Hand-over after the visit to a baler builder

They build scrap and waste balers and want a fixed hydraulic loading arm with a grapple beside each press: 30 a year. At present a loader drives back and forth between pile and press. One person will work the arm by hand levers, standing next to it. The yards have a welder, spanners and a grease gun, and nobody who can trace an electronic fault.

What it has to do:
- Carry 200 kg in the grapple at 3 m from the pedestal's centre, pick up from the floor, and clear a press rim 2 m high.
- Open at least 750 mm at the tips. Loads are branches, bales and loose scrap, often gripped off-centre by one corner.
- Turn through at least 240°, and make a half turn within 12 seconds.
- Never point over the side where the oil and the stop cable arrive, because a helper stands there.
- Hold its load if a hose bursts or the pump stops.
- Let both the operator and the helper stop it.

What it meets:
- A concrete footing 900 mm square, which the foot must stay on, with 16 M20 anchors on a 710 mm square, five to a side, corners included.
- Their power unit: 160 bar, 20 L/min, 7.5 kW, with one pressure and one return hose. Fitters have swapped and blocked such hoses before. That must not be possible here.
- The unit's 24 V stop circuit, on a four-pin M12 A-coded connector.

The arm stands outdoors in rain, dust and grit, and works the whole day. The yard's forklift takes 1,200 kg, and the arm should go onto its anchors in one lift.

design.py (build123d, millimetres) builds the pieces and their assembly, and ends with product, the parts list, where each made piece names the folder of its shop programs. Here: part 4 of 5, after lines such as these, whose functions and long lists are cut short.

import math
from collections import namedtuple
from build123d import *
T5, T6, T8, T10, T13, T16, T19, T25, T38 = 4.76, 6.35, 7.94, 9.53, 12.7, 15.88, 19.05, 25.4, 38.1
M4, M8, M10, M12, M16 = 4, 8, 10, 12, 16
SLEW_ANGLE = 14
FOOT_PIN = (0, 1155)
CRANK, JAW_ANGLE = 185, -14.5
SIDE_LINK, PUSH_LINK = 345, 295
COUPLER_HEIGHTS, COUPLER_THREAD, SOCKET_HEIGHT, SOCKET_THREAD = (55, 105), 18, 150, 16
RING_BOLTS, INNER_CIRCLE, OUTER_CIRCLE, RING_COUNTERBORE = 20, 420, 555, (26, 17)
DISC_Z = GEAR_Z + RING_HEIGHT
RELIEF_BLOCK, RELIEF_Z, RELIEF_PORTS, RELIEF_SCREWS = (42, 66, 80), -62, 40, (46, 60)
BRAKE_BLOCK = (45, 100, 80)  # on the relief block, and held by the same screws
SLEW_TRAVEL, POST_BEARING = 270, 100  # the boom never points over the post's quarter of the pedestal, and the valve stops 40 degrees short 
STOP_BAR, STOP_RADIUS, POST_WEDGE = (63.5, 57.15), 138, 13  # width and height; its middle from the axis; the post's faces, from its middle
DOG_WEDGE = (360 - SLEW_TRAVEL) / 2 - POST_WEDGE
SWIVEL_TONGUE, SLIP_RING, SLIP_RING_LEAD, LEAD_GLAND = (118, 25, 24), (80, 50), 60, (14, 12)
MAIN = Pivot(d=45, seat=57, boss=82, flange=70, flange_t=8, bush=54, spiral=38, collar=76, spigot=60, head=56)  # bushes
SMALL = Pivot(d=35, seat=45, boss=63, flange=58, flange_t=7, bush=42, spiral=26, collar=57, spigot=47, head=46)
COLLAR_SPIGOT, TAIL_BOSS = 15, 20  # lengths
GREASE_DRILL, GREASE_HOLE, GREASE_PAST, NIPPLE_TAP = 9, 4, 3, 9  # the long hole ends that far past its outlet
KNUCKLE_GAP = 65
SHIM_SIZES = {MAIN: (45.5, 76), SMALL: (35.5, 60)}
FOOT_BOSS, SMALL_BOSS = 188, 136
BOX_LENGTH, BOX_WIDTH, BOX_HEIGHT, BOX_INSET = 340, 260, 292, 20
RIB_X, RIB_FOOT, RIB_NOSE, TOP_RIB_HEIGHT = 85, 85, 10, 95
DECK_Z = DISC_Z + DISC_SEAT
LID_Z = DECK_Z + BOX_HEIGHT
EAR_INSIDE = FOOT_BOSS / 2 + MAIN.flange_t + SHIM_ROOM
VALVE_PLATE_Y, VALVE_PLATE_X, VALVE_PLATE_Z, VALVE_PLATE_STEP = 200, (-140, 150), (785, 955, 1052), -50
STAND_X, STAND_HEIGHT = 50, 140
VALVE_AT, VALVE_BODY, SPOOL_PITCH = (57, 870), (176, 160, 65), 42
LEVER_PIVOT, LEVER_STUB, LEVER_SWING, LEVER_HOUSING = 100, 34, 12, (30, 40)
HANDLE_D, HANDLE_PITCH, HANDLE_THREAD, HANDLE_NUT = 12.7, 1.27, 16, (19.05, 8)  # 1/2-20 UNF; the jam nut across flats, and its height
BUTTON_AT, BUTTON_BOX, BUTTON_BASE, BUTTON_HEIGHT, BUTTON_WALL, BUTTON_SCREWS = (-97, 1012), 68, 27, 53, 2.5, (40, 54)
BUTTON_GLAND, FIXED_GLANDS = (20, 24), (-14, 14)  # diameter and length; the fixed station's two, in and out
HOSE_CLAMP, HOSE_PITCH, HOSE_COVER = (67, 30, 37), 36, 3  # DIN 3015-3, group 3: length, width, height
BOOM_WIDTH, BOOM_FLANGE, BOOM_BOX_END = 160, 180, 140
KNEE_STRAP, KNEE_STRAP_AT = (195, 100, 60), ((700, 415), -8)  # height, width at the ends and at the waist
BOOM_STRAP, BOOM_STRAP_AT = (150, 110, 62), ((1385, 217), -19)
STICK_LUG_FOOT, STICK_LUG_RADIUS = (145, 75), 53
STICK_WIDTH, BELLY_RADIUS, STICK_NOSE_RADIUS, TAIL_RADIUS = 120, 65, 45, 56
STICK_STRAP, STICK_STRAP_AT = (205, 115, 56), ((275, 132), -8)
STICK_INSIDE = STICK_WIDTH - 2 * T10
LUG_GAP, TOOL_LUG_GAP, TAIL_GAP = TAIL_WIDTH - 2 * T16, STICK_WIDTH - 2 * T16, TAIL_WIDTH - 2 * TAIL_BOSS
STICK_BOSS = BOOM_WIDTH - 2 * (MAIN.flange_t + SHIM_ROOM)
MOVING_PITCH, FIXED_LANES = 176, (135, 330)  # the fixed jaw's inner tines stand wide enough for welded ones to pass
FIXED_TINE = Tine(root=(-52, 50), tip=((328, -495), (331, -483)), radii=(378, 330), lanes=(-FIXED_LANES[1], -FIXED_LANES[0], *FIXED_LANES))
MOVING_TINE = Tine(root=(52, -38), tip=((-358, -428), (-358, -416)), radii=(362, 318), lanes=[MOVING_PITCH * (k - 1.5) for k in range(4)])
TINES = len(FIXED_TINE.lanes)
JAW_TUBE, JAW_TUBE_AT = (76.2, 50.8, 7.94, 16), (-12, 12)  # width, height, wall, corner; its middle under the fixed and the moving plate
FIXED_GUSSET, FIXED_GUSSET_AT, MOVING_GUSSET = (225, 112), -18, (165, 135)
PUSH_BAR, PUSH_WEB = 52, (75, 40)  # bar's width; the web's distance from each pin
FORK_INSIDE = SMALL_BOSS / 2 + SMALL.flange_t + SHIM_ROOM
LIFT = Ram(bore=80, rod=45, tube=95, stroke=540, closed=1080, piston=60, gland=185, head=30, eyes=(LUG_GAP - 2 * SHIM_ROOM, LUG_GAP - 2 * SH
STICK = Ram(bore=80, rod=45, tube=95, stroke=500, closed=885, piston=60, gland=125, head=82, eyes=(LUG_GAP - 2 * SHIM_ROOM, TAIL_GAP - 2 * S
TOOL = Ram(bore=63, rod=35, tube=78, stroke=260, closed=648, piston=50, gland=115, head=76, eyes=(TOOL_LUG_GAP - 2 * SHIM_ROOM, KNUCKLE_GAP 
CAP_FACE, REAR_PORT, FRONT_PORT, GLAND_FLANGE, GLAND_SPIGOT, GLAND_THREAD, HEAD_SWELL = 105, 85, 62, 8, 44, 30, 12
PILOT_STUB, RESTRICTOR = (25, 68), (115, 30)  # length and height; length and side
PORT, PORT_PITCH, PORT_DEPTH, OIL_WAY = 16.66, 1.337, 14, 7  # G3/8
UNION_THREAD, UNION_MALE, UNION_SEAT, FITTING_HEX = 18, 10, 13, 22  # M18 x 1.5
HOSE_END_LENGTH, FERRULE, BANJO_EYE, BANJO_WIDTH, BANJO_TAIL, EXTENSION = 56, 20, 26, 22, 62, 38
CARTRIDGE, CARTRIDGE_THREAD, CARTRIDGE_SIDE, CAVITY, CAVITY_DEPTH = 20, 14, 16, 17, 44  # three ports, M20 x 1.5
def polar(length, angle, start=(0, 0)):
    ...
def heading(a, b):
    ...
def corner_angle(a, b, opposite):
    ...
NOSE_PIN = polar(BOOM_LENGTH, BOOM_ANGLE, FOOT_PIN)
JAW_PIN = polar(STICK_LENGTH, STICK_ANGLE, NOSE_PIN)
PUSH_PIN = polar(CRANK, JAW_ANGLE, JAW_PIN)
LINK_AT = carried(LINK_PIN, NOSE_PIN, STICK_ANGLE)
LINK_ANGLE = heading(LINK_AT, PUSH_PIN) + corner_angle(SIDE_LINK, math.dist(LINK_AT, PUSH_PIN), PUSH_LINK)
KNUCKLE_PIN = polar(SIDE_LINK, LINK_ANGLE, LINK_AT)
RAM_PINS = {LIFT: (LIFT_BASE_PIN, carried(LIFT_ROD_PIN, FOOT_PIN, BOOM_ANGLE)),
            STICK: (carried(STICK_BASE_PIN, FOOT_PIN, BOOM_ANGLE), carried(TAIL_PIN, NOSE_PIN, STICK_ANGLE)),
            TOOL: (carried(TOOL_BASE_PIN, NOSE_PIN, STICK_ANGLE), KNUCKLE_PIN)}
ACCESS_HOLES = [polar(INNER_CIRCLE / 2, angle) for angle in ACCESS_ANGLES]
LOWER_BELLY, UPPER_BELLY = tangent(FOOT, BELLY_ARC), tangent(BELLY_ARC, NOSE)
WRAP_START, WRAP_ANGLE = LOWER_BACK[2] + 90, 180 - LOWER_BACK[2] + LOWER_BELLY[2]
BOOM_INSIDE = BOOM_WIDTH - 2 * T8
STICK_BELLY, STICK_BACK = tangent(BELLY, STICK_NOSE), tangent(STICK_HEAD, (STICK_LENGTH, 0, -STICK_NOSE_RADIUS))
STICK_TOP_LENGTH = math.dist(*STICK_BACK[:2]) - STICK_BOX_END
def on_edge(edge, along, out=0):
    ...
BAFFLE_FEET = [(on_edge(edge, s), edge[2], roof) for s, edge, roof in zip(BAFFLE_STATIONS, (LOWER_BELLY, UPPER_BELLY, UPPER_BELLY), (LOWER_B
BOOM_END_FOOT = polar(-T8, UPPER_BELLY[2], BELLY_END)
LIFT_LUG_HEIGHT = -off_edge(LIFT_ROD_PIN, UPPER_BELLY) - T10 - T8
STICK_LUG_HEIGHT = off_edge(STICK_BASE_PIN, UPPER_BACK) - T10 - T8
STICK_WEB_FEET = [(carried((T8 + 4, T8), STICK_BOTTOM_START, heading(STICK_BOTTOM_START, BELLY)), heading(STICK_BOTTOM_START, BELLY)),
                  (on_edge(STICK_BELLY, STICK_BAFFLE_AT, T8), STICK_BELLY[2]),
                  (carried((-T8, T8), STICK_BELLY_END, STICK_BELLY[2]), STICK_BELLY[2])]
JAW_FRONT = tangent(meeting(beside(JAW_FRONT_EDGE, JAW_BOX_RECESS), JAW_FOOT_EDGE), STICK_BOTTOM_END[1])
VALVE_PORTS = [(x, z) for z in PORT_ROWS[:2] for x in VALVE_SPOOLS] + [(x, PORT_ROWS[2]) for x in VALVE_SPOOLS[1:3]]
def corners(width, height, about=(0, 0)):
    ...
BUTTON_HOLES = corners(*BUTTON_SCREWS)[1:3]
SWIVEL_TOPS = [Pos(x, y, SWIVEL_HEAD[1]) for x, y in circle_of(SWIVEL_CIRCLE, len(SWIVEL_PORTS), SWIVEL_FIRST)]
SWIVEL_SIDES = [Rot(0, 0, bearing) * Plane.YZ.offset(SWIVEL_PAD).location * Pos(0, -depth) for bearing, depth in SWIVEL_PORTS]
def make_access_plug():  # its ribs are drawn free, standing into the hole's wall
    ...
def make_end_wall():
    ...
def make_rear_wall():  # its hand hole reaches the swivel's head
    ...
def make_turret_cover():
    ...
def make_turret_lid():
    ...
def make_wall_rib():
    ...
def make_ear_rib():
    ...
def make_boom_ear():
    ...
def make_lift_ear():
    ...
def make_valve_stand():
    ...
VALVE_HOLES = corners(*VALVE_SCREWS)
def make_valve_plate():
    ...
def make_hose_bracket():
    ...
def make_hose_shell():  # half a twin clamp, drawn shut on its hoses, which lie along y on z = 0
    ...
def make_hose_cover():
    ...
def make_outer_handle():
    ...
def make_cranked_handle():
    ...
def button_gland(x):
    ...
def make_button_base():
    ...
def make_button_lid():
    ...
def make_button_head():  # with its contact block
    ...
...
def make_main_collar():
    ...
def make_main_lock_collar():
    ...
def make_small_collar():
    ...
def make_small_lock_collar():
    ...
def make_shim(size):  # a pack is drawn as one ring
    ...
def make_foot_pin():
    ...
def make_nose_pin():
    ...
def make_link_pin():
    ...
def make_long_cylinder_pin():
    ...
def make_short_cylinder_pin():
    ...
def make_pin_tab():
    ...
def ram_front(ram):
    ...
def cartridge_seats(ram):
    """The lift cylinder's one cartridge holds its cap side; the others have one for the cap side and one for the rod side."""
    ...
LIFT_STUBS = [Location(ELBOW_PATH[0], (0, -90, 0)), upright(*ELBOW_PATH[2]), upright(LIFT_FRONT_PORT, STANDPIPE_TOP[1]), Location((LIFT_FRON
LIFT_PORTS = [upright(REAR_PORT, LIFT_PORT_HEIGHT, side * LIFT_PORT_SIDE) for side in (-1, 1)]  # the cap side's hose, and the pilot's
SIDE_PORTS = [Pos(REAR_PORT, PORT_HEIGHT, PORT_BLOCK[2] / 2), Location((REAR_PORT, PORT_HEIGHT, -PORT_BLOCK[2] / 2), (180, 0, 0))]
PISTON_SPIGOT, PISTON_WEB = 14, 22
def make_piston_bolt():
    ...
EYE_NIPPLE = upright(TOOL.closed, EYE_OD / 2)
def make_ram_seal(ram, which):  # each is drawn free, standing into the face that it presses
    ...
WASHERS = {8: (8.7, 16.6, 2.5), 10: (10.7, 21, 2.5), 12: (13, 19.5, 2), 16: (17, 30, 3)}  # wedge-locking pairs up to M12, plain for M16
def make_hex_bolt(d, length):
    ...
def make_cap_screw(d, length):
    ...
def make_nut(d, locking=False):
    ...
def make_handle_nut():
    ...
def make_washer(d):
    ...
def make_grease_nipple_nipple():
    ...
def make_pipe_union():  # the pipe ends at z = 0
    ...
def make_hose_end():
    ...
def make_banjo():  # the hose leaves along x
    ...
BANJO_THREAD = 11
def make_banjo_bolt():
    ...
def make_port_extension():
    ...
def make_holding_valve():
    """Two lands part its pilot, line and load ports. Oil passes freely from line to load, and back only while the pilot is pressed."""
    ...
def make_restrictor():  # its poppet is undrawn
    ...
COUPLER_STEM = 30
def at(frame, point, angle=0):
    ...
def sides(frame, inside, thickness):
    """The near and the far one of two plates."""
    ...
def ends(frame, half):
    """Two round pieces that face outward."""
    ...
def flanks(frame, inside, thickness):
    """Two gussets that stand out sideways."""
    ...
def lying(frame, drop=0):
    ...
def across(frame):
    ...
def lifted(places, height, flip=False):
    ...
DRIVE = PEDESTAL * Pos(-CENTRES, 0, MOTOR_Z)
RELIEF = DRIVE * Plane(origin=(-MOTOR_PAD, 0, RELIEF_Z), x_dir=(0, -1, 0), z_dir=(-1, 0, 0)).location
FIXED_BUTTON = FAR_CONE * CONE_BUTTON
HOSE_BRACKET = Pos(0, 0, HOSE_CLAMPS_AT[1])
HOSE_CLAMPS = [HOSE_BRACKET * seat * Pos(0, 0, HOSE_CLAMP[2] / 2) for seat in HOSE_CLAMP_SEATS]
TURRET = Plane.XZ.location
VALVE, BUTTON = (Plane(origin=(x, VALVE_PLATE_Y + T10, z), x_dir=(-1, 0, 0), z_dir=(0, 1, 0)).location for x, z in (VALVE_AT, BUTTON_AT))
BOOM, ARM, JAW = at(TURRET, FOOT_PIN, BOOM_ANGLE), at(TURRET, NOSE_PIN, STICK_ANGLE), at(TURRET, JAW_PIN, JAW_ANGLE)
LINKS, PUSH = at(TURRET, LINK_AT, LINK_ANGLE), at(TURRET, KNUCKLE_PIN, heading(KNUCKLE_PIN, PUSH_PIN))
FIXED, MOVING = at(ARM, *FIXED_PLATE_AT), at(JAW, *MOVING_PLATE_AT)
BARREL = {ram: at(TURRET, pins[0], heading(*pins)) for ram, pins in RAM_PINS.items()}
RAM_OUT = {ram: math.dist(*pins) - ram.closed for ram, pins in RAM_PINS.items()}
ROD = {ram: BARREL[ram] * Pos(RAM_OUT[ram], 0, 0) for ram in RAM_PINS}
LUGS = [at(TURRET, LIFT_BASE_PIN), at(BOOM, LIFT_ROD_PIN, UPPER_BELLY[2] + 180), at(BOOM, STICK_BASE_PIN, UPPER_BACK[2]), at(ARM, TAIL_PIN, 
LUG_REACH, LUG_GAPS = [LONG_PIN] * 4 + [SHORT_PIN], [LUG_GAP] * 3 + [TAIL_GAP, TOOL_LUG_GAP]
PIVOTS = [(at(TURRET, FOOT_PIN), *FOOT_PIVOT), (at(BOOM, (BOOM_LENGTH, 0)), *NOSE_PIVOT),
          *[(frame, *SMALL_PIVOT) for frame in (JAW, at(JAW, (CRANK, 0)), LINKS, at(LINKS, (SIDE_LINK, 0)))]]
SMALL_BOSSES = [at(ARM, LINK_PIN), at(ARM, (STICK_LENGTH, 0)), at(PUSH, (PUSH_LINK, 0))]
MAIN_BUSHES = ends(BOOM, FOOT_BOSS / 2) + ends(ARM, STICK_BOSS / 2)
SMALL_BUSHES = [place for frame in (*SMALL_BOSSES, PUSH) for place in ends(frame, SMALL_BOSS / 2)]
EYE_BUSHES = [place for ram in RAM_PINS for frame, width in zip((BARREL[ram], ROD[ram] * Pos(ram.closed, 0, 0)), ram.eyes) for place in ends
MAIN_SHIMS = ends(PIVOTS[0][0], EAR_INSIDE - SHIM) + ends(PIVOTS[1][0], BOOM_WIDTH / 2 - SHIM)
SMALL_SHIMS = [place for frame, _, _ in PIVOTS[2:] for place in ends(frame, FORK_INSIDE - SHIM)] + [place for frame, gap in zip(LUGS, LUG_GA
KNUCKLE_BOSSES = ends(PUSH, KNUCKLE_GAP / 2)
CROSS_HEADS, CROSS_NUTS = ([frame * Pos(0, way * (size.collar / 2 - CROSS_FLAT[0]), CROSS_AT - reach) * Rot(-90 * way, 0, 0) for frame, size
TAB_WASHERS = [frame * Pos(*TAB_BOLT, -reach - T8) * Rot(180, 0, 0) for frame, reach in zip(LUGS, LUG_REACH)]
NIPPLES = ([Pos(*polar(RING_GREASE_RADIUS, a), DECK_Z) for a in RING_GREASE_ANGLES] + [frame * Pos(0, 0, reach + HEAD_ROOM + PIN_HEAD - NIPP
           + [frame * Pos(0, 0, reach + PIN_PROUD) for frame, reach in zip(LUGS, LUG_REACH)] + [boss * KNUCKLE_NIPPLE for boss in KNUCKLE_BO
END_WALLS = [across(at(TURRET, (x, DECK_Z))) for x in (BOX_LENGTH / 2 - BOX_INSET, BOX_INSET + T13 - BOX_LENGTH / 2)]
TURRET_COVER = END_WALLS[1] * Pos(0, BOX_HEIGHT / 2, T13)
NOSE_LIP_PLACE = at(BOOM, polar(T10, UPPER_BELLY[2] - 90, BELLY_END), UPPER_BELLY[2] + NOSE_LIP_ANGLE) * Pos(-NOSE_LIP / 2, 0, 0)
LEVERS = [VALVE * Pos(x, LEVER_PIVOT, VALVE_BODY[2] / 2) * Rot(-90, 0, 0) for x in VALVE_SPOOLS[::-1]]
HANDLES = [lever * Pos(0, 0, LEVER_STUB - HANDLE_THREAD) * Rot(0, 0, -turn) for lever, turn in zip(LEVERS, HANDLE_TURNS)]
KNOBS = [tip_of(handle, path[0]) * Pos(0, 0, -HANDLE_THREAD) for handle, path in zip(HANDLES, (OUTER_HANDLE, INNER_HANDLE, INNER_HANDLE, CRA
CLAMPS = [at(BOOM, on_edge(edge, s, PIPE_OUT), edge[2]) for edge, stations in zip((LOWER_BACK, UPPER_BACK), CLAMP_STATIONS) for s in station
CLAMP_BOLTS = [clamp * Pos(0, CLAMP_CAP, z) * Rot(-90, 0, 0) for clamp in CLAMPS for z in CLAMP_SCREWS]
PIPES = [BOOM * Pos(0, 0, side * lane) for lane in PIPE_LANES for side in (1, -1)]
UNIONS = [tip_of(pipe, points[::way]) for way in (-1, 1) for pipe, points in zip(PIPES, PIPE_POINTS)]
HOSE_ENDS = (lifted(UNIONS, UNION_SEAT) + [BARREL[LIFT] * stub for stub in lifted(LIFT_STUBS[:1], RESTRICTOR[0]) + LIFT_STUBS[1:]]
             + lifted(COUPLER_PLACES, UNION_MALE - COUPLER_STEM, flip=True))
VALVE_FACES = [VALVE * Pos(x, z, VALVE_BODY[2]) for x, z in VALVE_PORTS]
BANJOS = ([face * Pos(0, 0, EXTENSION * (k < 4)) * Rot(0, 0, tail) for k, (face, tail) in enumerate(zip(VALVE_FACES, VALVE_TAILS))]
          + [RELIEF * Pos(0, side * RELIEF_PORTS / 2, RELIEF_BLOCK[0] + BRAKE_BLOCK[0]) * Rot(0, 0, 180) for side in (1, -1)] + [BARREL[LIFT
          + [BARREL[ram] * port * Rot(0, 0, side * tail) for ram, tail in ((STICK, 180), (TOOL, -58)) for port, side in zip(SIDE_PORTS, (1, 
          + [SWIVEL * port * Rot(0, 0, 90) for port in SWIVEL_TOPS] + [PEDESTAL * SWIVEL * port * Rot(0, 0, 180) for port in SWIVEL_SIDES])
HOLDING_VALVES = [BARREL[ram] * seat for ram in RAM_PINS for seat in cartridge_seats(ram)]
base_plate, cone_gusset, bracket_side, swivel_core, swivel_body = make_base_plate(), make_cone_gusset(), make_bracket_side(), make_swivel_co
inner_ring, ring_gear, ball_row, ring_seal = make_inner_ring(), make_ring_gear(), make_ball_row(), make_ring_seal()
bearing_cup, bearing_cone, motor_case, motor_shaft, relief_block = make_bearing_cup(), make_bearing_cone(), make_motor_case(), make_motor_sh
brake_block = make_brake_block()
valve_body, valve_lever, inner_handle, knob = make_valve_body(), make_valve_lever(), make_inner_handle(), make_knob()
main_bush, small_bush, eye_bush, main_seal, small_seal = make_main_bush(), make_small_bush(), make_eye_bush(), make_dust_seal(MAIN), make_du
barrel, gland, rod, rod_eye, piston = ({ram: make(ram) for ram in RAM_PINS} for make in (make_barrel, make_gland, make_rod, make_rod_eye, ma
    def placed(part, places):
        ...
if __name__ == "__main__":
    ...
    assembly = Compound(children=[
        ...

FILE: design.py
        *placed(make_access_plug(), [Pos(x, y, DECK_Z) for x, y in ACCESS_HOLES]),  # Access plug
        END_WALLS[0] * make_end_wall(),  # End wall-1
        END_WALLS[1] * make_rear_wall(),  # Rear wall-1
        TURRET_COVER * make_turret_cover(),  # Turret cover-1
        Pos(0, 0, LID_Z) * make_turret_lid(),  # Turret lid-1
        *placed(make_wall_rib(), [place for x in (-RIB_X, RIB_X) for place in flanks(at(TURRET, (x, DECK_Z)), BOX_WIDTH / 2, T16)]),  # Wall rib
        *placed(make_boom_ear(), sides(PIVOTS[0][0], EAR_INSIDE, T19)),  # Boom ear
        *placed(make_ear_rib(), [place for x in (-RIB_X, RIB_X) for place in flanks(at(TURRET, (x, LID_Z + T16)), EAR_INSIDE + T19, T16)]),  # Ear rib
        *placed(make_lift_ear(), sides(LUGS[0], LUG_GAP / 2, T16)),  # Lift ear
        *placed(make_valve_stand(), [Pos(x + T13 / 2, (VALVE_PLATE_Y + BOX_WIDTH / 2) / 2, VALVE_AT[1]) * across(TURRET) for x in (-STAND_X, STAND_X)]),  # Valve stand
        at(TURRET, VALVE_AT) * Pos(0, 0, -VALVE_PLATE_Y - T10) * make_valve_plate(),  # Valve plate-1
        HOSE_BRACKET * make_hose_bracket(),  # Hose bracket-1
        *placed(make_hose_shell(), [place for clamp in HOSE_CLAMPS for place in ends(clamp, 0)[::-1]]),  # Hose shell
        *placed(make_hose_cover(), lifted(HOSE_CLAMPS, HOSE_CLAMP[2] / 2)),  # Hose cover
        *placed(make_hex_bolt(8, 50), lifted(HOSE_CLAMPS, HOSE_CLAMP[2] / 2 + HOSE_COVER)),  # Hose bolt
        VALVE * valve_body,  # Valve body-1
        *placed(make_cap_screw(8, 75), [VALVE * Pos(x, y, VALVE_BODY[2]) for x, y in VALVE_HOLES]),  # Valve screw
        *placed(valve_lever, LEVERS),  # Valve lever
        HANDLES[0] * make_outer_handle(),  # Outer handle-1
        *placed(inner_handle, HANDLES[1:3]),  # Inner handle
        HANDLES[3] * make_cranked_handle(),  # Cranked handle-1
        *placed(make_handle_nut(), lifted(LEVERS, LEVER_STUB)),  # Handle nut
        *placed(knob, KNOBS),  # Knob
        *placed(make_port_extension(), VALVE_FACES[:4]),  # Port extension
        BUTTON * make_button_base(),  # Button base-1
        *placed(make_button_lid(), [BUTTON, FIXED_BUTTON]),  # Button lid
        *placed(make_button_head(), lifted([BUTTON, FIXED_BUTTON], BUTTON_HEIGHT)),  # Button head
        *placed(make_cap_screw(4, 12), [button * Pos(x, y, BUTTON_WALL) for button in (BUTTON, FIXED_BUTTON) for x, y in BUTTON_HOLES]),  # Button screw

        *placed(make_boom_side(), sides(BOOM, BOOM_INSIDE / 2, T8)),  # Boom side
        BOOM * make_boom_top(),  # Boom top-1
        BOOM * make_boom_bottom(),  # Boom bottom-1
        BOOM * Rot(0, 0, WRAP_START) * make_foot_wrap(),  # Foot wrap-1
        *placed(make_top_backing(), sides(BOOM, BOOM_INSIDE / 2 - T5, T5)),  # Top backing
        *placed(make_bottom_backing(), sides(BOOM, BOOM_INSIDE / 2 - T5, T5)),  # Bottom backing
        across(at(BOOM, *BAFFLE_FEET[0][:2])) * make_foot_baffle(),  # Foot baffle-1
        across(at(BOOM, *BAFFLE_FEET[1][:2])) * make_knee_baffle(),  # Knee baffle-1
        across(at(BOOM, *BAFFLE_FEET[2][:2])) * make_lug_baffle(),  # Lug baffle-1
        across(at(BOOM, BOOM_END_FOOT, UPPER_BELLY[2])) * make_boom_end(),  # Boom end-1
        *placed(make_foot_doubler(), sides(BOOM, BOOM_WIDTH / 2, T6)),  # Foot doubler
        *placed(make_knee_strap(), sides(at(BOOM, *KNEE_STRAP_AT), BOOM_WIDTH / 2, T6)),  # Knee strap
        *placed(make_boom_strap(), sides(at(BOOM, *BOOM_STRAP_AT), BOOM_WIDTH / 2, T6)),  # Boom strap
        *placed(make_nose_cheek(), sides(PIVOTS[1][0], BOOM_WIDTH / 2, T16)),  # Nose cheek
        lying(NOSE_LIP_PLACE, T6) * make_nose_lip(),  # Nose lip-1
        BOOM * Pos(0, 0, -FOOT_BOSS / 2) * make_foot_boss(),  # Foot boss-1
        lying(LUGS[1], LIFT_LUG_HEIGHT + T8) * make_lift_pad(),  # Lift pad-1
        *placed(make_lift_lug(), sides(LUGS[1], LUG_GAP / 2, T16)),  # Lift lug
        lying(at(LUGS[2], ((STICK_LUG_FOOT[1] - STICK_LUG_FOOT[0]) / 2, 0)), STICK_LUG_HEIGHT + T8) * make_stick_pad(),  # Stick pad-1
        *placed(make_stick_lug(), sides(LUGS[2], LUG_GAP / 2, T16)),  # Stick lug
        PIPES[0] * make_near_lift_pipe(),  # Near lift pipe-1
        PIPES[1] * make_far_lift_pipe(),  # Far lift pipe-1
        *placed(make_stick_pipe(), PIPES[2:4]),  # Stick pipe
        *placed(make_tool_pipe(), PIPES[4:]),  # Tool pipe
        *placed(make_pipe_saddle(), [across(clamp * Rot(180, 0, 0) * Pos(T19 / 2, 0, 0)) for clamp in CLAMPS]),  # Pipe saddle
        *placed(make_pipe_cap(), [across(clamp * Pos(T19 / 2, 0, 0)) for clamp in CLAMPS]),  # Pipe cap
        *placed(make_hex_bolt(8, 20), CLAMP_BOLTS),  # Clamp bolt
        *placed(make_pipe_union(), UNIONS),  # Pipe union

        *placed(make_stick_side(), sides(ARM, STICK_INSIDE / 2, T10)),  # Stick side
        lying(at(ARM, on_edge(STICK_BACK, STICK_TOP_LENGTH / 2), STICK_BACK[2]), T8) * make_stick_top(),  # Stick top-1
        ARM * make_stick_bottom(),  # Stick bottom-1
        across(at(ARM, *STICK_WEB_FEET[0])) * make_stick_tail_plate(),  # Stick tail plate-1
        across(at(ARM, *STICK_WEB_FEET[1])) * make_stick_baffle(),  # Stick baffle-1
        across(at(ARM, *STICK_WEB_FEET[2])) * make_stick_nose_plate(),  # Stick nose plate-1
        *placed(make_stick_strap(), sides(at(ARM, *STICK_STRAP_AT), STICK_WIDTH / 2, T6)),  # Stick strap
        *placed(make_tail_doubler(), sides(ARM, STICK_WIDTH / 2, T5)),  # Tail doubler
        *placed(make_tool_lug(), sides(LUGS[4], TOOL_LUG_GAP / 2, T16)),  # Tool lug
        ARM * Pos(0, 0, -STICK_BOSS / 2) * make_stick_boss(),  # Stick boss-1
        *placed(make_small_boss(), lifted(SMALL_BOSSES, -SMALL_BOSS / 2)),  # Small boss
        *placed(make_tail_boss(), sides(LUGS[3], TAIL_GAP / 2, TAIL_BOSS)),  # Tail boss
        *placed(make_jaw_box_side(), sides(ARM, STICK_INSIDE / 2, T10)),  # Jaw box side
        ARM * make_jaw_box_floor(),  # Jaw box floor-1
        at(ARM, JAW_FRONT[0], JAW_FRONT[2]) * make_jaw_box_front(),  # Jaw box front-1
        lying(FIXED, T13) * make_fixed_jaw_plate(),  # Fixed jaw plate-1
        *placed(make_fixed_gusset(), flanks(at(FIXED, (FIXED_GUSSET_AT, 0)), STICK_WIDTH / 2, T25)),  # Fixed gusset
        *placed(make_fixed_tine(), [FIXED * Pos(0, -T13, lane - T19 / 2) for lane in FIXED_TINE.lanes]),  # Fixed tine
        *placed(make_fixed_jaw_tube(), [FIXED * Pos(JAW_TUBE_AT[0], -T13 - JAW_TUBE[1] / 2, side * sum(FIXED_LANES) / 2) for side in (-1, 1)]),  # Fixed jaw tube
        FIXED * Pos(JAW_TUBE_AT[0], -T13 - JAW_TUBE[1] / 2, 0) * make_middle_jaw_tube(),  # Middle jaw tube-1

        *placed(make_jaw_ear(), sides(JAW, FORK_INSIDE, T16)),  # Jaw ear
        lying(MOVING, T13) * make_moving_jaw_plate(),  # Moving jaw plate-1
        *placed(make_moving_gusset(), flanks(MOVING, FORK_INSIDE + T16, T13)),  # Moving gusset
        *placed(make_moving_tine(), [MOVING * Pos(0, -T13, lane - T19 / 2) for lane in MOVING_TINE.lanes]),  # Moving tine
        *placed(make_moving_jaw_tube(), [MOVING * Pos(JAW_TUBE_AT[1], -T13 - JAW_TUBE[1] / 2, MOVING_PITCH * (k - TINES / 2)) for k in range(1, TINES)]),  # Moving jaw tube
        *placed(make_side_link(), sides(LINKS, FORK_INSIDE, T16)),  # Side link
        *placed(make_link_rib(), sides(LINKS, FORK_INSIDE + T16, T13)),  # Link rib
        *placed(make_push_bar(), sides(PUSH, KNUCKLE_GAP / 2, T16)),  # Push bar
        lying(at(PUSH, ((PUSH_LINK + PUSH_WEB[0] - PUSH_WEB[1]) / 2, 0)), T13 / 2) * make_push_web(),  # Push web-1
        *placed(make_knuckle_boss(), KNUCKLE_BOSSES),  # Knuckle boss

        *placed(make_main_collar(), [frame * Pos(0, 0, reach) * Rot(180, 0, 0) for frame, _, reach in PIVOTS[:2]]),  # Main collar
        *placed(make_main_lock_collar(), [frame * Pos(0, 0, -reach) for frame, _, reach in PIVOTS[:2]]),  # Main lock collar
        *placed(make_small_collar(), [frame * Pos(0, 0, reach) * Rot(180, 0, 0) for frame, _, reach in PIVOTS[2:]]),  # Small collar
        *placed(make_small_lock_collar(), [frame * Pos(0, 0, -reach) for frame, _, reach in PIVOTS[2:]]),  # Small lock collar
        *placed(main_bush, MAIN_BUSHES),  # Main bush
        *placed(small_bush, SMALL_BUSHES),  # Small bush
        *placed(main_seal, lifted(MAIN_BUSHES, MAIN.flange_t, flip=True)),  # Main dust seal
        *placed(small_seal, lifted(SMALL_BUSHES, SMALL.flange_t, flip=True)),  # Small dust seal
        *placed(make_shim(MAIN), MAIN_SHIMS),  # Main shim
        *placed(make_shim(SMALL), SMALL_SHIMS),  # Small shim
        PIVOTS[0][0] * make_foot_pin(),  # Foot pin-1
        PIVOTS[1][0] * make_nose_pin(),  # Nose pin-1
        *placed(make_link_pin(), [frame for frame, _, _ in PIVOTS[2:]]),  # Link pin
        *placed(make_hex_bolt(10, 90), CROSS_HEADS[:2]),  # Main cross bolt
        *placed(make_hex_bolt(10, 70), CROSS_HEADS[2:]),  # Small cross bolt
        *placed(make_nut(10, locking=True), CROSS_NUTS),  # Lock nut
        *placed(make_long_cylinder_pin(), LUGS[:4]),  # Long cylinder pin
        LUGS[4] * make_short_cylinder_pin(),  # Short cylinder pin-1
        *placed(make_pin_tab(), [frame * Pos(0, 0, -reach - T8) for frame, reach in zip(LUGS, LUG_REACH)]),  # Pin tab
        *placed(make_washer(8), TAB_WASHERS),  # Tab washer
        *placed(make_hex_bolt(8, 25), lifted(TAB_WASHERS, WASHERS[8][2])),  # Tab bolt
        *placed(make_grease_nipple_nipple(), NIPPLES),  # Grease nipple

        BARREL[LIFT] * barrel[LIFT],  # Lift barrel-1
        BARREL[LIFT] * gland[LIFT],  # Lift gland-1
        BARREL[LIFT] * make_ram_seal(LIFT, "rod seal"),  # Lift rod seal-1
        BARREL[LIFT] * make_ram_seal(LIFT, "wiper"),  # Lift wiper-1
        BARREL[LIFT] * make_ram_seal(LIFT, "O-ring"),  # Lift gland seal-1
        ROD[LIFT] * rod[LIFT],  # Lift rod-1
        ROD[LIFT] * rod_eye[LIFT],  # Lift rod eye-1
        ROD[LIFT] * piston[LIFT],  # Lift piston-1
        ROD[LIFT] * make_piston_bolt(),  # Lift piston bolt-1
        ROD[LIFT] * make_ram_seal(LIFT, "piston seal"),  # Lift piston seal-1
        ROD[LIFT] * make_ram_seal(LIFT, "wear band"),  # Lift wear band-1
        BARREL[STICK] * barrel[STICK],  # Stick barrel-1
        BARREL[STICK] * gland[STICK],  # Stick gland-1
        BARREL[STICK] * make_ram_seal(STICK, "rod seal"),  # Stick rod seal-1
        BARREL[STICK] * make_ram_seal(STICK, "wiper"),  # Stick wiper-1
        BARREL[STICK] * make_ram_seal(STICK, "O-ring"),  # Stick gland seal-1
        ROD[STICK] * rod[STICK],  # Stick rod-1
        ROD[STICK] * rod_eye[STICK],  # Stick rod eye-1
        ROD[STICK] * piston[STICK],  # Stick piston-1
        ROD[STICK] * make_piston_bolt(),  # Stick piston bolt-1
        ROD[STICK] * make_ram_seal(STICK, "piston seal"),  # Stick piston seal-1
        ROD[STICK] * make_ram_seal(STICK, "wear band"),  # Stick wear band-1
        BARREL[TOOL] * barrel[TOOL],  # Tool barrel-1
        BARREL[TOOL] * gland[TOOL],  # Tool gland-1
        BARREL[TOOL] * make_ram_seal(TOOL, "rod seal"),  # Tool rod seal-1
        BARREL[TOOL] * make_ram_seal(TOOL, "wiper"),  # Tool wiper-1
        BARREL[TOOL] * make_ram_seal(TOOL, "O-ring"),  # Tool gland seal-1
        ROD[TOOL] * rod[TOOL],  # Tool rod-1
        ROD[TOOL] * rod_eye[TOOL],  # Tool rod eye-1
        ROD[TOOL] * piston[TOOL],  # Tool piston-1
        ROD[TOOL] * make_piston_bolt(),  # Tool piston bolt-1
        ROD[TOOL] * make_ram_seal(TOOL, "piston seal"),  # Tool piston seal-1
        ROD[TOOL] * make_ram_seal(TOOL, "wear band"),  # Tool wear band-1
        *placed(eye_bush, EYE_BUSHES),  # Eye bush
        *placed(make_holding_valve(), HOLDING_VALVES),  # Holding valve
        BARREL[LIFT] * LIFT_STUBS[0] * make_restrictor(),  # Restrictor-1
        *placed(make_hose_end(), HOSE_ENDS),  # Hose end
        *placed(make_banjo(), BANJOS),  # Banjo
        *placed(make_banjo_bolt(), lifted(BANJOS, BANJO_WIDTH)),  # Banjo bolt
    ])

    # ============================================================ pieces
    BLUE, S355 = "#0f62b8 paint", "structural steel S355"

    def c(name, *numbers):
        """Copies of a piece: c("Rib") is the first, c("Rib", 2, 4) those two."""
        return [f"{name}-{k}" for k in numbers or (1,)]

    def run(name, first, last):
        return c(name, *range(first, last + 1))

    def each(*names, count=1):
        return [copy for name in names for copy in run(name, 1, count)]

    def made(material, finish, *names, **more):
        return {name: {"folder": name.lower().replace(" ", "_"), "material": material, "finish": finish, **more} for name in names}

    def bought(what, material, finish, grams, *threads):
        return {"bought": what, "material": material, "finish": finish, "grams": round(grams, 1), **({"threads": list(threads)} if threads else {})}

    def steel_grams(part):
        return part.volume * 7.85e-3

    def thread(d, pitch, start, end, male=False, place=Pos()):
        return {"male": male, "d": d, "pitch": pitch, "from": spot(place, (0, 0, start)), "to": spot(place, (0, 0, end))}

    def spot(place, point=(0, 0, 0)):
        return [round(v, 3) for v in (place * Pos(*point)).position]

    def way(place, direction=(0, 0, 1)):
        return [round(v, 5) for v in (place * Pos(*direction)).position - place.position]

    def port_thread(place=Pos()):
        return thread(PORT, PORT_PITCH, 0, -PORT_DEPTH, place=place)

    RING_NAME = "slewing ring 624 x 380 x 75, four-point ball bearing, external gear module 6, 102 teeth"
    MOTOR_NAME = "orbital hydraulic motor 400 cm3, SAE A flange, splined shaft 1 1/4 in with 14 teeth, 140 bar"
    VALVE_NAME = "monoblock hand-lever valve, 4 spring-centred spools, 40 L/min, relief 160 bar; all spools vent to tank in the middle, and the three cylinder spools have port reliefs"
    SWIVEL_NAME = "hydraulic swivel joint, 4 lines G3/8, 250 bar, with slip ring of 4 tracks, 24 V 2 A"
    BUTTON_NAME = "emergency stop station 68 x 68, 40 mm head, 2 NC, 24 V"
    CLAMP_NAME = "twin hose clamp DIN 3015-3, group 3, for 2 x 20 mm, with cover plate"
    BEARING_NAME = "taper roller bearing 30208, 40 x 80 x 19.75"
    RAMS = {"Lift": LIFT, "Stick": STICK, "Tool": TOOL}
    BARREL_PARTS, ROD_PARTS = ("barrel", "gland", "rod seal", "wiper", "gland seal"), ("rod", "rod eye", "piston", "piston bolt", "piston seal", "wear band")

    def ram_pieces(name, ram):
        unit = f"welded hydraulic cylinder with valve block, bore {ram.bore}, rod {ram.rod}, stroke {ram.stroke}, 35 mm pins, 180 bar"
        ports = ([*map(port_thread, LIFT_PORTS), *[thread(UNION_THREAD, 1.5, 0, UNION_MALE, True, stub) for stub in LIFT_STUBS]] if ram is LIFT
                 else [port_thread(port) for port in SIDE_PORTS])
        seats = [thread(CARTRIDGE, 1.5, 0, -CARTRIDGE_THREAD, place=seat) for seat in cartridge_seats(ram)]
        nipple = [thread(M10, 1, 0, -NIPPLE_TAP, place=EYE_NIPPLE)] * (ram is TOOL)
        gland_thread = (ram.bore, 2, ram_front(ram) - GLAND_FLANGE - GLAND_THREAD, ram_front(ram) - GLAND_FLANGE)
        return {f"{name} barrel": bought(unit, "steel", BLUE, steel_grams(barrel[ram]), thread(*gland_thread, False, Rot(0, 90, 0)), *ports, *seats),
                f"{name} gland": bought(unit, "steel", BLUE, steel_grams(gland[ram]), thread(*gland_thread, True, Rot(0, 90, 0))),
                f"{name} rod seal": bought(unit, "TPU", "red plastic", 6),
                f"{name} wiper": bought(unit, "TPU", "black rubber", 4),
                f"{name} gland seal": bought(unit, "rubber NBR", "black rubber", 3),
                f"{name} rod": bought(unit, "steel, hard chromed", "chrome", steel_grams(rod[ram]), thread(20, 1.5, CAP_FACE + PISTON_WEB + 12, CAP_FACE + 74, place=Rot(0, 90, 0))),
                f"{name} rod eye": bought(unit, "steel", BLUE, steel_grams(rod_eye[ram]), *nipple),
                f"{name} piston": bought(unit, "steel", "bright steel", steel_grams(piston[ram])),
                f"{name} piston bolt": bought(unit, "steel", "blackened steel", 200, thread(20, 1.5, CAP_FACE + 30, CAP_FACE + 70, True, Rot(0, 90, 0))),
                f"{name} piston seal": bought(unit, "TPU", "blue plastic", 14),
                f"{name} wear band": bought(unit, "phenolic laminate", "brown plastic", 11)}

    pieces = {
        **made(S355, BLUE, "Base plate", "Far cone half", "Near cone half", "Cone gusset", "Top flange", "Cone cover", "Bracket top", "Bracket side", "Mesh guard", "Mesh sill", "Coupler plate", "Stop post", "Stop dog", "Hose bracket",
               "Turret disc", "Near wall", "Far wall", "End wall", "Rear wall", "Turret cover", "Turret lid", "Wall rib", "Boom ear", "Ear rib", "Lift ear", "Valve stand", "Valve plate",
               "Boom side", "Boom top", "Boom bottom", "Foot wrap", "Top backing", "Bottom backing", "Foot baffle", "Knee baffle", "Lug baffle", "Boom end", "Foot doubler",
               "Knee strap", "Boom strap", "Nose cheek", "Nose lip", "Foot boss", "Lift pad", "Lift lug", "Stick pad", "Stick lug", "Pipe saddle", "Pipe cap",
               "Stick side", "Stick top", "Stick bottom", "Stick tail plate", "Stick baffle", "Stick nose plate", "Stick strap", "Tail doubler", "Tool lug", "Stick boss", "Small boss", "Tail boss",
               "Jaw box side", "Jaw box floor", "Jaw box front", "Fixed jaw plate", "Fixed jaw tube", "Middle jaw tube", "Fixed gusset", "Jaw ear", "Moving jaw plate", "Moving jaw tube", "Moving gusset",
               "Side link", "Link rib", "Push bar", "Push web", "Knuckle boss", "Main collar", "Main lock collar", "Small collar", "Small lock collar", "Pin tab"),
        **made("wear steel 450 HB", BLUE, "Fixed tine", "Moving tine"),
        **made("mild steel S235", BLUE, "Near lift pipe", "Far lift pipe", "Stick pipe", "Tool pipe"),
        **made("alloy steel 42CrMo4", "zinc steel", "Outer handle", "Inner handle", "Cranked handle"),
        **made(S355, "blackened steel", "End plate"),
        **made("steel C45", "dark grey paint", "Bearing housing"),
        **made("steel C45", "bright steel", "Bearing spacer"),
        **made("alloy steel 42CrMo4", "blackened steel", "Pinion", "Pinion shaft"),
        **made("alloy steel 42CrMo4", BLUE, "Foot pin", "Nose pin", "Link pin", "Long cylinder pin", "Short cylinder pin"),
        **made("phosphor bronze", "bronze", "Main bush", "Small bush"),
        **made("TPU", "amber plastic", "Slew buffer"),  # cast polyurethane of 60 Shore D
        "Inner ring": bought(RING_NAME, "steel 50Mn", "#4d483f paint", steel_grams(inner_ring)),
        "Ring gear": bought(RING_NAME, "steel 50Mn", "#4d483f paint", steel_grams(ring_gear)),
        "Ball row": bought(RING_NAME, "bearing steel 100Cr6", "ground steel", steel_grams(ball_row)),
        "Ring seal": bought(RING_NAME, "rubber NBR", "black rubber", 20),
        "Bearing cup": bought(BEARING_NAME, "bearing steel 100Cr6", "ground steel", 139),
        "Bearing cone": bought(BEARING_NAME, "bearing steel 100Cr6", "ground steel", 281),
        "Shaft seal": bought("rotary shaft seal 60 x 80 x 8, type A, nbr", "rubber NBR", "black rubber", 39),
        "Pinion key": bought("parallel key DIN6885 A 12 x 8 x 70, steel C45", "steel C45", "bright steel", 51),
        "Motor case": bought(MOTOR_NAME, "cast iron", "#33343f paint", 9000,
                             *[thread(8, 1.25, 0, -18, place=DRIVE.inverse() * RELIEF * Pos(x, y)) for x, y in corners(*RELIEF_SCREWS)]),
        "Motor shaft": bought(MOTOR_NAME, "steel", "bright steel", 1650),
        "Relief block": bought("cross-port relief valve block, 120 bar, with bypass flow regulators of 7.5 L/min, flanged on both faces", "steel", "blackened steel", steel_grams(relief_block)),
        "Brake block": bought("double counterbalance valve block for a hydraulic motor, flanged, pilot 4:1, 40 L/min, set to 150 bar, G3/8", "steel", "blackened steel", steel_grams(brake_block),
                              *[port_thread(Pos(0, side * RELIEF_PORTS / 2, BRAKE_BLOCK[0])) for side in (1, -1)]),
        "Valve body": bought(VALVE_NAME, "cast iron", "black paint", 11000, *[port_thread(Pos(x, z, VALVE_BODY[2])) for x, z in VALVE_PORTS]),
        "Valve lever": bought(VALVE_NAME, "steel", "zinc steel", 90, thread(HANDLE_D, HANDLE_PITCH, LEVER_STUB - HANDLE_THREAD - 2, LEVER_STUB)),
        "Handle nut": bought("hexagon jam nut 1/2-20 UNF", "steel", "zinc steel", 12, thread(HANDLE_D, HANDLE_PITCH, 0, HANDLE_NUT[1])),
        "Knob": bought("tapered knob 36 x 42 mm, 1/2-20 UNF, black", "bakelite", "black plastic", 36, thread(HANDLE_D, HANDLE_PITCH, 0, HANDLE_THREAD)),
        "Swivel core": bought(SWIVEL_NAME, "steel", "zinc steel", steel_grams(swivel_core), *map(port_thread, SWIVEL_TOPS)),
        "Swivel body": bought(SWIVEL_NAME, "steel", "zinc steel", steel_grams(swivel_body), *map(port_thread, SWIVEL_SIDES)),
        "Cone grommet": bought("oval rubber grommet for a 90 x 40 slot in 10 mm plate", "rubber NBR", "black rubber", 23),
        "Wall grommet": bought("oval rubber grommet for a 120 x 60 slot in 13 mm plate", "rubber NBR", "black rubber", 36),
        "Hose shell": bought(CLAMP_NAME, "PP", "black plastic", 22),
        "Hose cover": bought(CLAMP_NAME, "steel", "zinc steel", 44),
        "Access plug": bought("ribbed rubber blanking plug for a 25 mm hole", "rubber NBR", "black rubber", 9),
        **{name: bought(f"wedge-locking washer pair M{d}, {' x '.join(map(str, WASHERS[d]))}", "hardened steel", "zinc steel", steel_grams(make_washer(d)))
           for name, d in (("Tab washer", 8), ("Housing washer", 10), ("End washer", 12))},
        "Button base": bought(BUTTON_NAME, "ABS", "grey plastic", 71),
        "Fixed button base": bought(BUTTON_NAME, "ABS", "grey plastic", 78),
        "Button lid": bought(BUTTON_NAME, "ABS", "yellow plastic", 40),
        "Button head": bought(BUTTON_NAME, "PA6", "red plastic", 45),
        "Stop socket": bought("circular connector M12 A, 4 pins, panel, screw-in, with moulded lead, 250 V, 4 A", "brass, nickel plated", "nickel", 22, thread(SOCKET_THREAD, 1.5, -15, 0, True)),
        "Coupler": bought("bulkhead quick coupler ISO 7241-A, M18 x 1.5, 250 bar", "steel", "zinc steel", 310, thread(COUPLER_THREAD, 1.5, -COUPLER_STEM, 0, True)),
        "Return union": bought("straight bulkhead union ISO 8434-1, 12L, M18 x 1.5, 315 bar", "steel", "zinc steel", 90,  # its outer end takes the power unit's hose
                               thread(COUPLER_THREAD, 1.5, -COUPLER_STEM, 0, True)),
        "Coupler nut": bought("bulkhead nut M18 x 1.5", "steel", "zinc steel", 14, thread(COUPLER_THREAD, 1.5, 0, 7)),
        **{name: piece for ram_name, ram in RAMS.items() for name, piece in ram_pieces(ram_name, ram).items()},
        "Eye bush": bought("wrapped bronze bush ISO 3547, 35 x 39 x 30", "phosphor bronze", "bronze", 59),
        "Main dust seal": bought("pin dust seal 45 x 55 x 4, polyurethane in a steel case", "TPU", "black rubber", 7),
        "Small dust seal": bought("pin dust seal 35 x 45 x 4, polyurethane in a steel case", "TPU", "black rubber", 6),

        **{name: bought(f"pack of hardened pin shims {SHIM_SIZES[size][0]} x {SHIM_SIZES[size][1]}, 0.5 and 1 thick", "hardened steel", "bright steel", steel_grams(make_shim(size)))
           for name, size in (("Main shim", MAIN), ("Small shim", SMALL))},
        "Holding valve": bought("counterbalance cartridge valve M20 x 1.5, 3 ports, pilot 3:1, unaffected by back pressure, 60 L/min, adjustable 70 to 180 bar", "steel", "zinc steel", 110,
                                thread(CARTRIDGE, 1.5, -12, 0, True)),
        "Restrictor": bought("in-line one-way flow regulator M18 x 1.5, 38 L/min, 315 bar", "steel", "blackened steel", 650,
                             thread(UNION_THREAD, 1.5, 0, UNION_MALE), thread(UNION_THREAD, 1.5, RESTRICTOR[0], RESTRICTOR[0] + UNION_MALE, True)),
        "Pipe union": bought("cutting-ring union for 12.7 mm tube, M18 x 1.5, 315 bar", "steel", BLUE, 80, thread(UNION_THREAD, 1.5, UNION_SEAT, UNION_SEAT + UNION_MALE, True)),
        "Hose end": bought("crimped hose fitting DN10 with swivel nut M18 x 1.5, 315 bar", "steel", "#c9b48c paint", 100, thread(UNION_THREAD, 1.5, 0, UNION_MALE)),
        "Banjo": bought("crimped banjo hose fitting DN10, G3/8, with sealing rings, 315 bar", "steel", "zinc steel", 110),
        "Banjo bolt": bought("banjo bolt G3/8", "steel", "zinc steel", 70, thread(PORT, PORT_PITCH, -BANJO_WIDTH - BANJO_THREAD, 2 - BANJO_WIDTH, True)),
        "Port extension": bought("port extension G3/8, 38 mm", "steel", "zinc steel", 130, thread(PORT, PORT_PITCH, -BANJO_THREAD, 0, True), port_thread(Pos(0, 0, EXTENSION))),
        "Grease nipple": bought("grease nipple M10x1, DIN 71412 A, straight", "zinc steel", "zinc steel", 6.1, thread(10, 1, -5.5, 0, True)),
        # Screws are of class 8.8, those of the slewing ring 10.9 and preloaded. The others, where no locking washer or nut is listed, and the knobs go on with threadlocker.
        # The slew drive holds its torque by friction on bare, dry faces, so the housing's bolts are 10.9, tightened to 75 N m on their locking washers, and the motor's screws 12.9, to 140 N m.
        # The housing's bolts have socket heads: a key reaches them beside the spigot and past the ring's teeth before the pinion goes on
        "Clamp bolt": {"bought": "ISO4017 M8x20", "finish": BLUE},
        **{name: {"bought": size, "finish": "blackened steel"} for name, size in {
            "Ring screw": "ISO4762 M16x65", "Ring bolt": "ISO4017 M16x110", "Ring nut": "ISO4032 M16", "Ring washer": "ISO7089 M16", "End bolt": "ISO4017 M12x30",
            "Housing bolt": "ISO4762 M10x35", "Motor screw": "ISO4762 M12x35", "Block screw": "ISO4762 M8x90", "Valve screw": "ISO4762 M8x75", "Swivel screw": "ISO4762 M8x30",
            "Buffer screw": "ISO4762 M8x30"}.items()},
        **{name: {"bought": size, "finish": "zinc steel"} for name, size in {
            "Tab bolt": "ISO4017 M8x25", "Cover bolt": "ISO4017 M8x16", "Main cross bolt": "ISO4017 M10x90", "Small cross bolt": "ISO4017 M10x70", "Lock nut": "ISO7040 M10", "Button screw": "ISO4762 M4x12",
            "Hose bolt": "ISO4017 M8x50"}.items()},
    }

    # ============================================================ bodies
    PIVOT_PINS = ["Foot pin-1", "Nose pin-1", *run("Link pin", 1, 4)]
    COLLARS = list(zip(c("Main collar", 1, 2) + run("Small collar", 1, 4), c("Main lock collar", 1, 2) + run("Small lock collar", 1, 4)))
    CROSS_BOLTS = c("Main cross bolt", 1, 2) + run("Small cross bolt", 1, 4)
    CYLINDER_PINS = run("Long cylinder pin", 1, 4) + c("Short cylinder pin")
    HANDLE_COPIES = ["Outer handle-1", *run("Inner handle", 1, 2), "Cranked handle-1"]
    SHIMS = [c("Main shim", k, k + 1) for k in (1, 3)] + [c("Small shim", k, k + 1) for k in range(1, len(SMALL_SHIMS), 2)]  # for the pivots, then for the cylinders' pins
    RAM_VALVES = [(1,), (2, 3), (4, 5)]
    PIPE_COPIES = each("Near lift pipe", "Far lift pipe") + each("Stick pipe", "Tool pipe", count=2)
    BOOM_BAFFLES = each("Foot baffle", "Knee baffle", "Lug baffle", "Boom end")
    STICK_WEBS = each("Stick tail plate", "Stick baffle", "Stick nose plate")
    FIXED_TINES, MOVING_TINES = run("Fixed tine", 1, TINES), run("Moving tine", 1, TINES)
    FIXED_TUBES, MOVING_TUBES = ["Fixed jaw tube-1", "Middle jaw tube-1", "Fixed jaw tube-2"], run("Moving jaw tube", 1, TINES - 1)

    def pivot_set(k):
        return [PIVOT_PINS[k], *COLLARS[k], *SHIMS[k], CROSS_BOLTS[k], f"Lock nut-{k + 1}", f"Grease nipple-{k + 3}"]

    def pin_set(k):
        return [CYLINDER_PINS[k], *SHIMS[len(PIVOTS) + k], f"Pin tab-{k + 1}", f"Tab washer-{k + 1}", f"Tab bolt-{k + 1}", f"Grease nipple-{k + 9}"]

    def banjos(first, last):
        return run("Banjo", first, last) + run("Banjo bolt", first, last)

    def bushes(size, first, last):
        return run(f"{size} bush", first, last) + run(f"{size} dust seal", first, last)

    def unit(name, parts):
        return [f"{name} {part}-1" for part in parts]

    bodies = {
        "pedestal": ["Base plate-1"],  # with the slewing ring's seals and balls, though the balls go round at half the turret's speed
        "pinion": each("Pinion", "Pinion shaft", "Pinion key", "Bearing spacer", "End plate", "End washer", "End bolt", "Motor shaft") + c("Bearing cone", 1, 2),  # rollers turn with their cones
        "turret": (each("Ring gear", "Turret disc", "Near wall", "Far wall", "End wall", "Rear wall", "Turret cover", "Wall grommet", "Turret lid", "Valve plate", "Valve body", "Button base", "Button lid", "Button head")
                   + each("Boom ear", "Lift ear", "Valve stand", "Button screw", "Grease nipple", "Access plug", count=2) + each("Wall rib", "Ear rib", "Valve screw", "Port extension", "Swivel screw", count=4)
                   + each("Ring washer", "Ring bolt", "Ring nut", count=RING_BOLTS) + c("Swivel core") + run("Cover bolt", 5, 8) + pivot_set(0) + pin_set(0) + banjos(1, 10) + banjos(19, 22)
                   + each("Stop dog", "Hose bracket") + c("Slew buffer", 1, 2) + run("Buffer screw", 1, 4) + run("Hose shell", 1, 6) + each("Hose cover", "Hose bolt", count=3)),
        "boom": (each("Boom top", "Boom bottom", "Foot wrap", "Foot boss", "Lift pad", "Stick pad", "Nose lip") + BOOM_BAFFLES + PIPE_COPIES
                 + each("Boom side", "Top backing", "Bottom backing", "Foot doubler", "Knee strap", "Boom strap", "Nose cheek", "Lift lug", "Stick lug", count=2)
                 + each("Pipe saddle", "Pipe cap", count=4) + run("Clamp bolt", 1, 8) + each("Pipe union", "Hose end", count=12)
                 + bushes("Main", 1, 2) + pivot_set(1) + pin_set(1) + pin_set(2)),
        "stick": (each("Stick top", "Stick bottom", "Stick boss", "Jaw box floor", "Jaw box front", "Fixed jaw plate") + STICK_WEBS + FIXED_TINES + FIXED_TUBES
                  + each("Stick side", "Stick strap", "Tail doubler", "Tool lug", "Small boss", "Tail boss", "Jaw box side", "Fixed gusset", count=2) + bushes("Main", 3, 4) + bushes("Small", 1, 4) + pin_set(3) + pin_set(4)),
        "jaw": c("Moving jaw plate") + each("Jaw ear", "Moving gusset", count=2) + MOVING_TINES + MOVING_TUBES + pivot_set(2) + pivot_set(3),
        "side links": each("Side link", "Link rib", count=2) + pivot_set(4) + pivot_set(5),
        "push link": each("Push bar", "Knuckle boss", count=2) + c("Push web") + c("Small boss", 3) + bushes("Small", 5, 8) + c("Grease nipple", 14, 15),
        "lift barrel": unit("Lift", BARREL_PARTS) + c("Eye bush", 1, 2) + c("Holding valve", *RAM_VALVES[0]) + c("Restrictor") + banjos(13, 14) + run("Hose end", 13, 16),
        "lift rod": unit("Lift", ROD_PARTS) + c("Eye bush", 3, 4),
        "stick barrel": unit("Stick", BARREL_PARTS) + c("Eye bush", 5, 6) + c("Holding valve", *RAM_VALVES[1]) + banjos(15, 16),
        "stick rod": unit("Stick", ROD_PARTS) + c("Eye bush", 7, 8),
        "tool barrel": unit("Tool", BARREL_PARTS) + c("Eye bush", 9, 10) + c("Holding valve", *RAM_VALVES[2]) + banjos(17, 18),
        "tool rod": unit("Tool", ROD_PARTS) + c("Eye bush", 11, 12) + c("Grease nipple", 16),
        **{f"lever {k + 1}": [f"Valve lever-{k + 1}", handle, f"Handle nut-{k + 1}", f"Knob-{k + 1}"] for k, handle in enumerate(HANDLE_COPIES)},
    }

    # ============================================================ joins
    # Welds are MAG: fillets of 0.7 times the thinner plate, 10 at most, and bevelled seams where plates end flush (cone, drive bracket, foot wrap, stick, jaw box) and through the jaw tubes' walls. Beads and bevels are undrawn
    # All four walls of the jaw box are welded to the fixed jaw's plate with full penetration: sides and front from both faces, then the floor, which a grip presses, from outside.
    # A bite at the tips puts 70 MPa on these seams. The seam between box and stick is built up under the stick's nose and ground to a radius
    # The moving jaw's ears, and the two tines under them, are bevelled from both faces and welded to its plate with full penetration; the toes round their ends are ground
    def join(how, firsts, seconds):
        return [[a, b, how] for a in firsts for b in seconds]

    def pairs(how, firsts, seconds):
        return [[a, b, how] for a, b in zip(firsts, seconds)]

    CONE, WALLS, CROSS_WALLS = each("Far cone half", "Near cone half"), each("Near wall", "Far wall"), each("End wall", "Rear wall")
    BOOM_SIDES, STICK_SIDES, BOX_SIDES, JAW_EARS = (c(name, 1, 2) for name in ("Boom side", "Stick side", "Jaw box side", "Jaw ear"))
    FORKS = [c("Boom ear", 1, 2), c("Nose cheek", 1, 2), JAW_EARS, JAW_EARS, c("Side link", 1, 2), c("Side link", 1, 2)]
    joins = [
        *join("weld", c("Base plate"), CONE + run("Cone gusset", 1, 4) + c("Coupler plate")), [*CONE, "weld"], *join("weld", c("Top flange"), CONE + each("Bracket top", "Stop post")),
        *join("weld", CONE[:1], c("Cone gusset", 2, 3) + c("Bracket side", 2)), *join("weld", CONE[1:], c("Cone gusset", 1, 4) + c("Bracket side", 1)),
        *join("weld", c("Bracket top"), c("Bracket side", 1, 2) + c("Mesh sill")),
        *join("press", c("Bearing housing"), c("Bearing cup", 1, 2) + c("Shaft seal")), *join("press", c("Pinion shaft"), c("Bearing cone", 1, 2)),
        *join("press", c("Turret disc"), c("Access plug", 1, 2)),

        *join("weld", c("Turret disc"), WALLS + CROSS_WALLS + c("Lift ear", 1, 2) + run("Wall rib", 1, 4)), *join("weld", WALLS, CROSS_WALLS),
        *join("weld", c("Turret lid"), WALLS + CROSS_WALLS + c("Boom ear", 1, 2) + run("Ear rib", 1, 4)), *join("weld", c("End wall"), c("Lift ear", 1, 2)),
        *pairs("weld", WALLS * 2, run("Wall rib", 1, 4)), *pairs("weld", c("Boom ear", 1, 2, 1, 2), run("Ear rib", 1, 4)),
        *join("weld", c("Valve stand", 1, 2), each("Far wall", "Valve plate")), *join("weld", c("Valve plate"), c("Hose bracket")), *join("weld", c("Turret disc"), c("Stop dog")),

        *join("weld", BOOM_SIDES, each("Boom top", "Boom bottom", "Foot wrap", "Foot boss") + BOOM_BAFFLES), *join("weld", c("Boom bottom"), BOOM_BAFFLES + each("Lift pad", "Nose lip")),
        *[weld for name in ("Top backing", "Bottom backing", "Foot doubler", "Knee strap", "Boom strap", "Nose cheek") for weld in pairs("weld", BOOM_SIDES, c(name, 1, 2))],
        *join("weld", c("Foot boss"), c("Foot doubler", 1, 2)), *join("weld", c("Foot wrap"), each("Boom top", "Boom bottom")),
        *join("weld", c("Boom top"), each("Stick pad", "Boom end") + run("Pipe saddle", 1, 4)), *join("weld", c("Lift pad"), c("Lift lug", 1, 2)), *join("weld", c("Stick pad"), c("Stick lug", 1, 2)),
        *pairs("crimp", PIPE_COPIES * 2, run("Pipe union", 1, 12)),  # the union's nut drives a cutting ring into the pipe
        *join("clamp", c("Pipe saddle", 1, 2) + c("Pipe cap", 1, 2), PIPE_COPIES), *join("clamp", c("Pipe saddle", 3, 4) + c("Pipe cap", 3, 4), PIPE_COPIES[4:]),

        *join("weld", STICK_SIDES, each("Stick top", "Stick bottom", "Stick boss") + STICK_WEBS + c("Small boss", 1, 2)), *join("weld", c("Stick bottom"), STICK_WEBS),
        *[weld for name in ("Stick strap", "Tail doubler", "Tool lug", "Tail boss", "Jaw box side") for weld in pairs("weld", STICK_SIDES, c(name, 1, 2))],
        *join("weld", c("Stick top"), c("Tool lug", 1, 2)), *pairs("weld", c("Tail doubler", 1, 2), c("Tail boss", 1, 2)),
        *join("weld", BOX_SIDES, each("Jaw box floor", "Jaw box front", "Fixed jaw plate")), *pairs("weld", BOX_SIDES, c("Fixed gusset", 1, 2)),
        *join("weld", each("Jaw box floor", "Jaw box front"), each("Fixed jaw plate", "Stick bottom")),
        *join("weld", c("Fixed jaw plate"), c("Fixed gusset", 1, 2) + FIXED_TINES + FIXED_TUBES), *pairs("weld", FIXED_TUBES * 2, FIXED_TINES[:-1] + FIXED_TINES[1:]),
        *join("weld", c("Moving jaw plate"), JAW_EARS + c("Moving gusset", 1, 2) + MOVING_TINES + MOVING_TUBES), *pairs("weld", JAW_EARS, c("Moving gusset", 1, 2)),
        *pairs("weld", MOVING_TUBES * 2, MOVING_TINES[:-1] + MOVING_TINES[1:]),
        *pairs("weld", c("Side link", 1, 2), c("Link rib", 1, 2)), *join("weld", c("Push bar", 1, 2), c("Push web") + c("Small boss", 3)), *pairs("weld", c("Push bar", 1, 2), c("Knuckle boss", 1, 2)),

        *[weld for fork, collars in zip(FORKS, COLLARS) for weld in pairs("weld", fork, collars)], *pairs("weld", CYLINDER_PINS, run("Pin tab", 1, 5)),
        *pairs("press", c("Foot boss", 1, 1) + c("Stick boss", 1, 1), run("Main bush", 1, 4)), *pairs("press", c("Small boss", 1, 1, 2, 2, 3, 3) + c("Knuckle boss", 1, 2), run("Small bush", 1, 8)),
        *pairs("press", run("Main bush", 1, 4), run("Main dust seal", 1, 4)), *pairs("press", run("Small bush", 1, 8), run("Small dust seal", 1, 8)),
        *pairs("press", [copy for name in RAMS for copy in unit(name, ("barrel", "barrel", "rod eye", "rod eye"))], run("Eye bush", 1, 12)),
    ]

    # ============================================================ joints
    PITCH_AXIS, UP, DOWN, NEAR, FAR = [0, -1, 0], [0, 0, 1], [0, 0, -1], [0, -1, 0], [0, 1, 0]

    def pin_at(point):
        return [round(point[0], 3), 0, round(point[1], 3)]

    def hinge(name, on, moves, point, **more):
        return {"name": name, "type": "hinge", "on": on, "moves": moves, "at": pin_at(point), "axis": PITCH_AXIS, **more}

    def swing(ram, pivot, length):
        """How far the lever that a cylinder pushes has turned from the pose when the cylinder is this long."""
        arms = [math.dist(pin, pivot) for pin in RAM_PINS[ram]]
        return corner_angle(*arms, length) - corner_angle(*arms, math.dist(*RAM_PINS[ram]))

    def jaw_swing(length):
        knuckle = polar(SIDE_LINK, LINK_ANGLE - swing(TOOL, LINK_AT, length), LINK_AT)
        return heading(JAW_PIN, knuckle) - corner_angle(CRANK, math.dist(JAW_PIN, knuckle), PUSH_LINK) - JAW_ANGLE

    def inside(low, high):
        return [math.ceil(low * 10) / 10, math.floor(high * 10) / 10]

    # The slew runs from buffer to buffer, and each other axis over its cylinder's whole stroke.
    # At full speed and reach, with the rated load and the lever held, a buffer takes 420 J in 10 mm: 90 kN, or 13 kN m on the turret.
    SLEW_END = POST_BEARING - SLEW_ANGLE - POST_WEDGE - DOG_WEDGE
    joints = [
        {"name": "slew", "type": "hinge", "on": "pedestal", "moves": "turret", "at": [0, 0, DISC_Z], "axis": UP, "range": [SLEW_END - SLEW_TRAVEL, SLEW_END]},
        hinge("boom", "turret", "boom", FOOT_PIN, range=inside(swing(LIFT, FOOT_PIN, LIFT.closed), swing(LIFT, FOOT_PIN, LIFT.closed + LIFT.stroke))),
        hinge("stick", "boom", "stick", NOSE_PIN, range=inside(-swing(STICK, NOSE_PIN, STICK.closed + STICK.stroke), -swing(STICK, NOSE_PIN, STICK.closed))),
        hinge("jaw", "stick", "jaw", JAW_PIN, range=inside(jaw_swing(TOOL.closed + TOOL.stroke), jaw_swing(TOOL.closed))),
        {"name": "pinion", "type": "hinge", "on": "pedestal", "moves": "pinion", "at": spot(DRIVE), "axis": UP},
        hinge("side links", "stick", "side links", LINK_AT),
        hinge("push link", "side links", "push link", KNUCKLE_PIN),
        *[hinge(f"{name.lower()} barrel", on, f"{name.lower()} barrel", RAM_PINS[ram][0]) for (name, ram), on in zip(RAMS.items(), ("turret", "boom", "stick"))],
        *[{"name": f"{name.lower()} rod", "type": "slide", "on": f"{name.lower()} barrel", "moves": f"{name.lower()} rod", "at": spot(BARREL[ram], (ram_front(ram), 0, 0)),
           "axis": way(BARREL[ram], (1, 0, 0)), "range": [-RAM_OUT[ram], ram.stroke - RAM_OUT[ram]]} for name, ram in RAMS.items()],
        *[{"name": f"lever {k + 1}", "type": "hinge", "on": "turret", "moves": f"lever {k + 1}", "at": spot(lever), "axis": [1, 0, 0], "range": [-LEVER_SWING, LEVER_SWING],
           "holds_by": [f"Valve lever-{k + 1}", "Valve body-1"]} for k, lever in enumerate(LEVERS)],  # the spool's spring holds a lever at the middle only, and brings it back there
    ]
    loops = [{"between": [f"{name.lower()} rod", body], "at": pin_at(RAM_PINS[ram][1]), "axis": PITCH_AXIS} for (name, ram), body in zip(RAMS.items(), ("boom", "stick", "side links"))]
    loops.append({"between": ["push link", "jaw"], "at": pin_at(PUSH_PIN), "axis": PITCH_AXIS})
    stops = [{"joint": f"{name.lower()} rod", "at": end, "between": unit(name, ("piston", part))} for name, ram in RAMS.items()
             for end, part in ((-RAM_OUT[ram], "barrel"), (ram.stroke - RAM_OUT[ram], "gland"))]
    stops += [{"joint": "slew", "at": end, "between": [f"Slew buffer-{k}", "Stop post-1"]} for k, end in ((1, SLEW_END), (2, SLEW_END - SLEW_TRAVEL))]
    stops += [{"joint": f"lever {k}", "at": end, "between": [f"Valve lever-{k}", "Valve body-1"]} for k in range(1, 5) for end in (-LEVER_SWING, LEVER_SWING)]

    # ============================================================ hoses and the stop cable
    def hose(d, start, middle, end, finish="black rubber"):
        """start and end: body, point and the direction out of the fitting; middle: body, point and, in a clamp, its direction."""
        nodes = [start, *middle, end]
        through = [[start[0], start[1], start[2]]]
        for before, (body, point, *held), after in zip(nodes, middle, nodes[2:]):
            onward = Vector(*held) if held else (Vector(point) - Vector(before[1])).normalized() + (Vector(after[1]) - Vector(point)).normalized()
            through.append([body, [round(v, 2) for v in point], [round(v, 4) for v in onward.normalized()]])
        return {"d": d, "finish": finish, "through": through + [[end[0], end[1], [-v for v in end[2]]]]}

    def banjo_tail(body, k):
        return body, spot(BANJOS[k - 1], (BANJO_TAIL, 0, BANJO_WIDTH / 2)), way(BANJOS[k - 1], (1, 0, 0))

    def ferrule(body, k):
        return body, spot(HOSE_ENDS[k - 1], (0, 0, HOSE_END_LENGTH)), way(HOSE_ENDS[k - 1])

    def lead(body, gland, length=LEAD_GLAND[1]):
        return body, spot(gland, (0, 0, length)), way(gland)

    def button_lead(body, station, x):
        return lead(body, station * button_gland(x), BUTTON_GLAND[1])

    def on(body, *points):
        return [(body, point) for point in points]
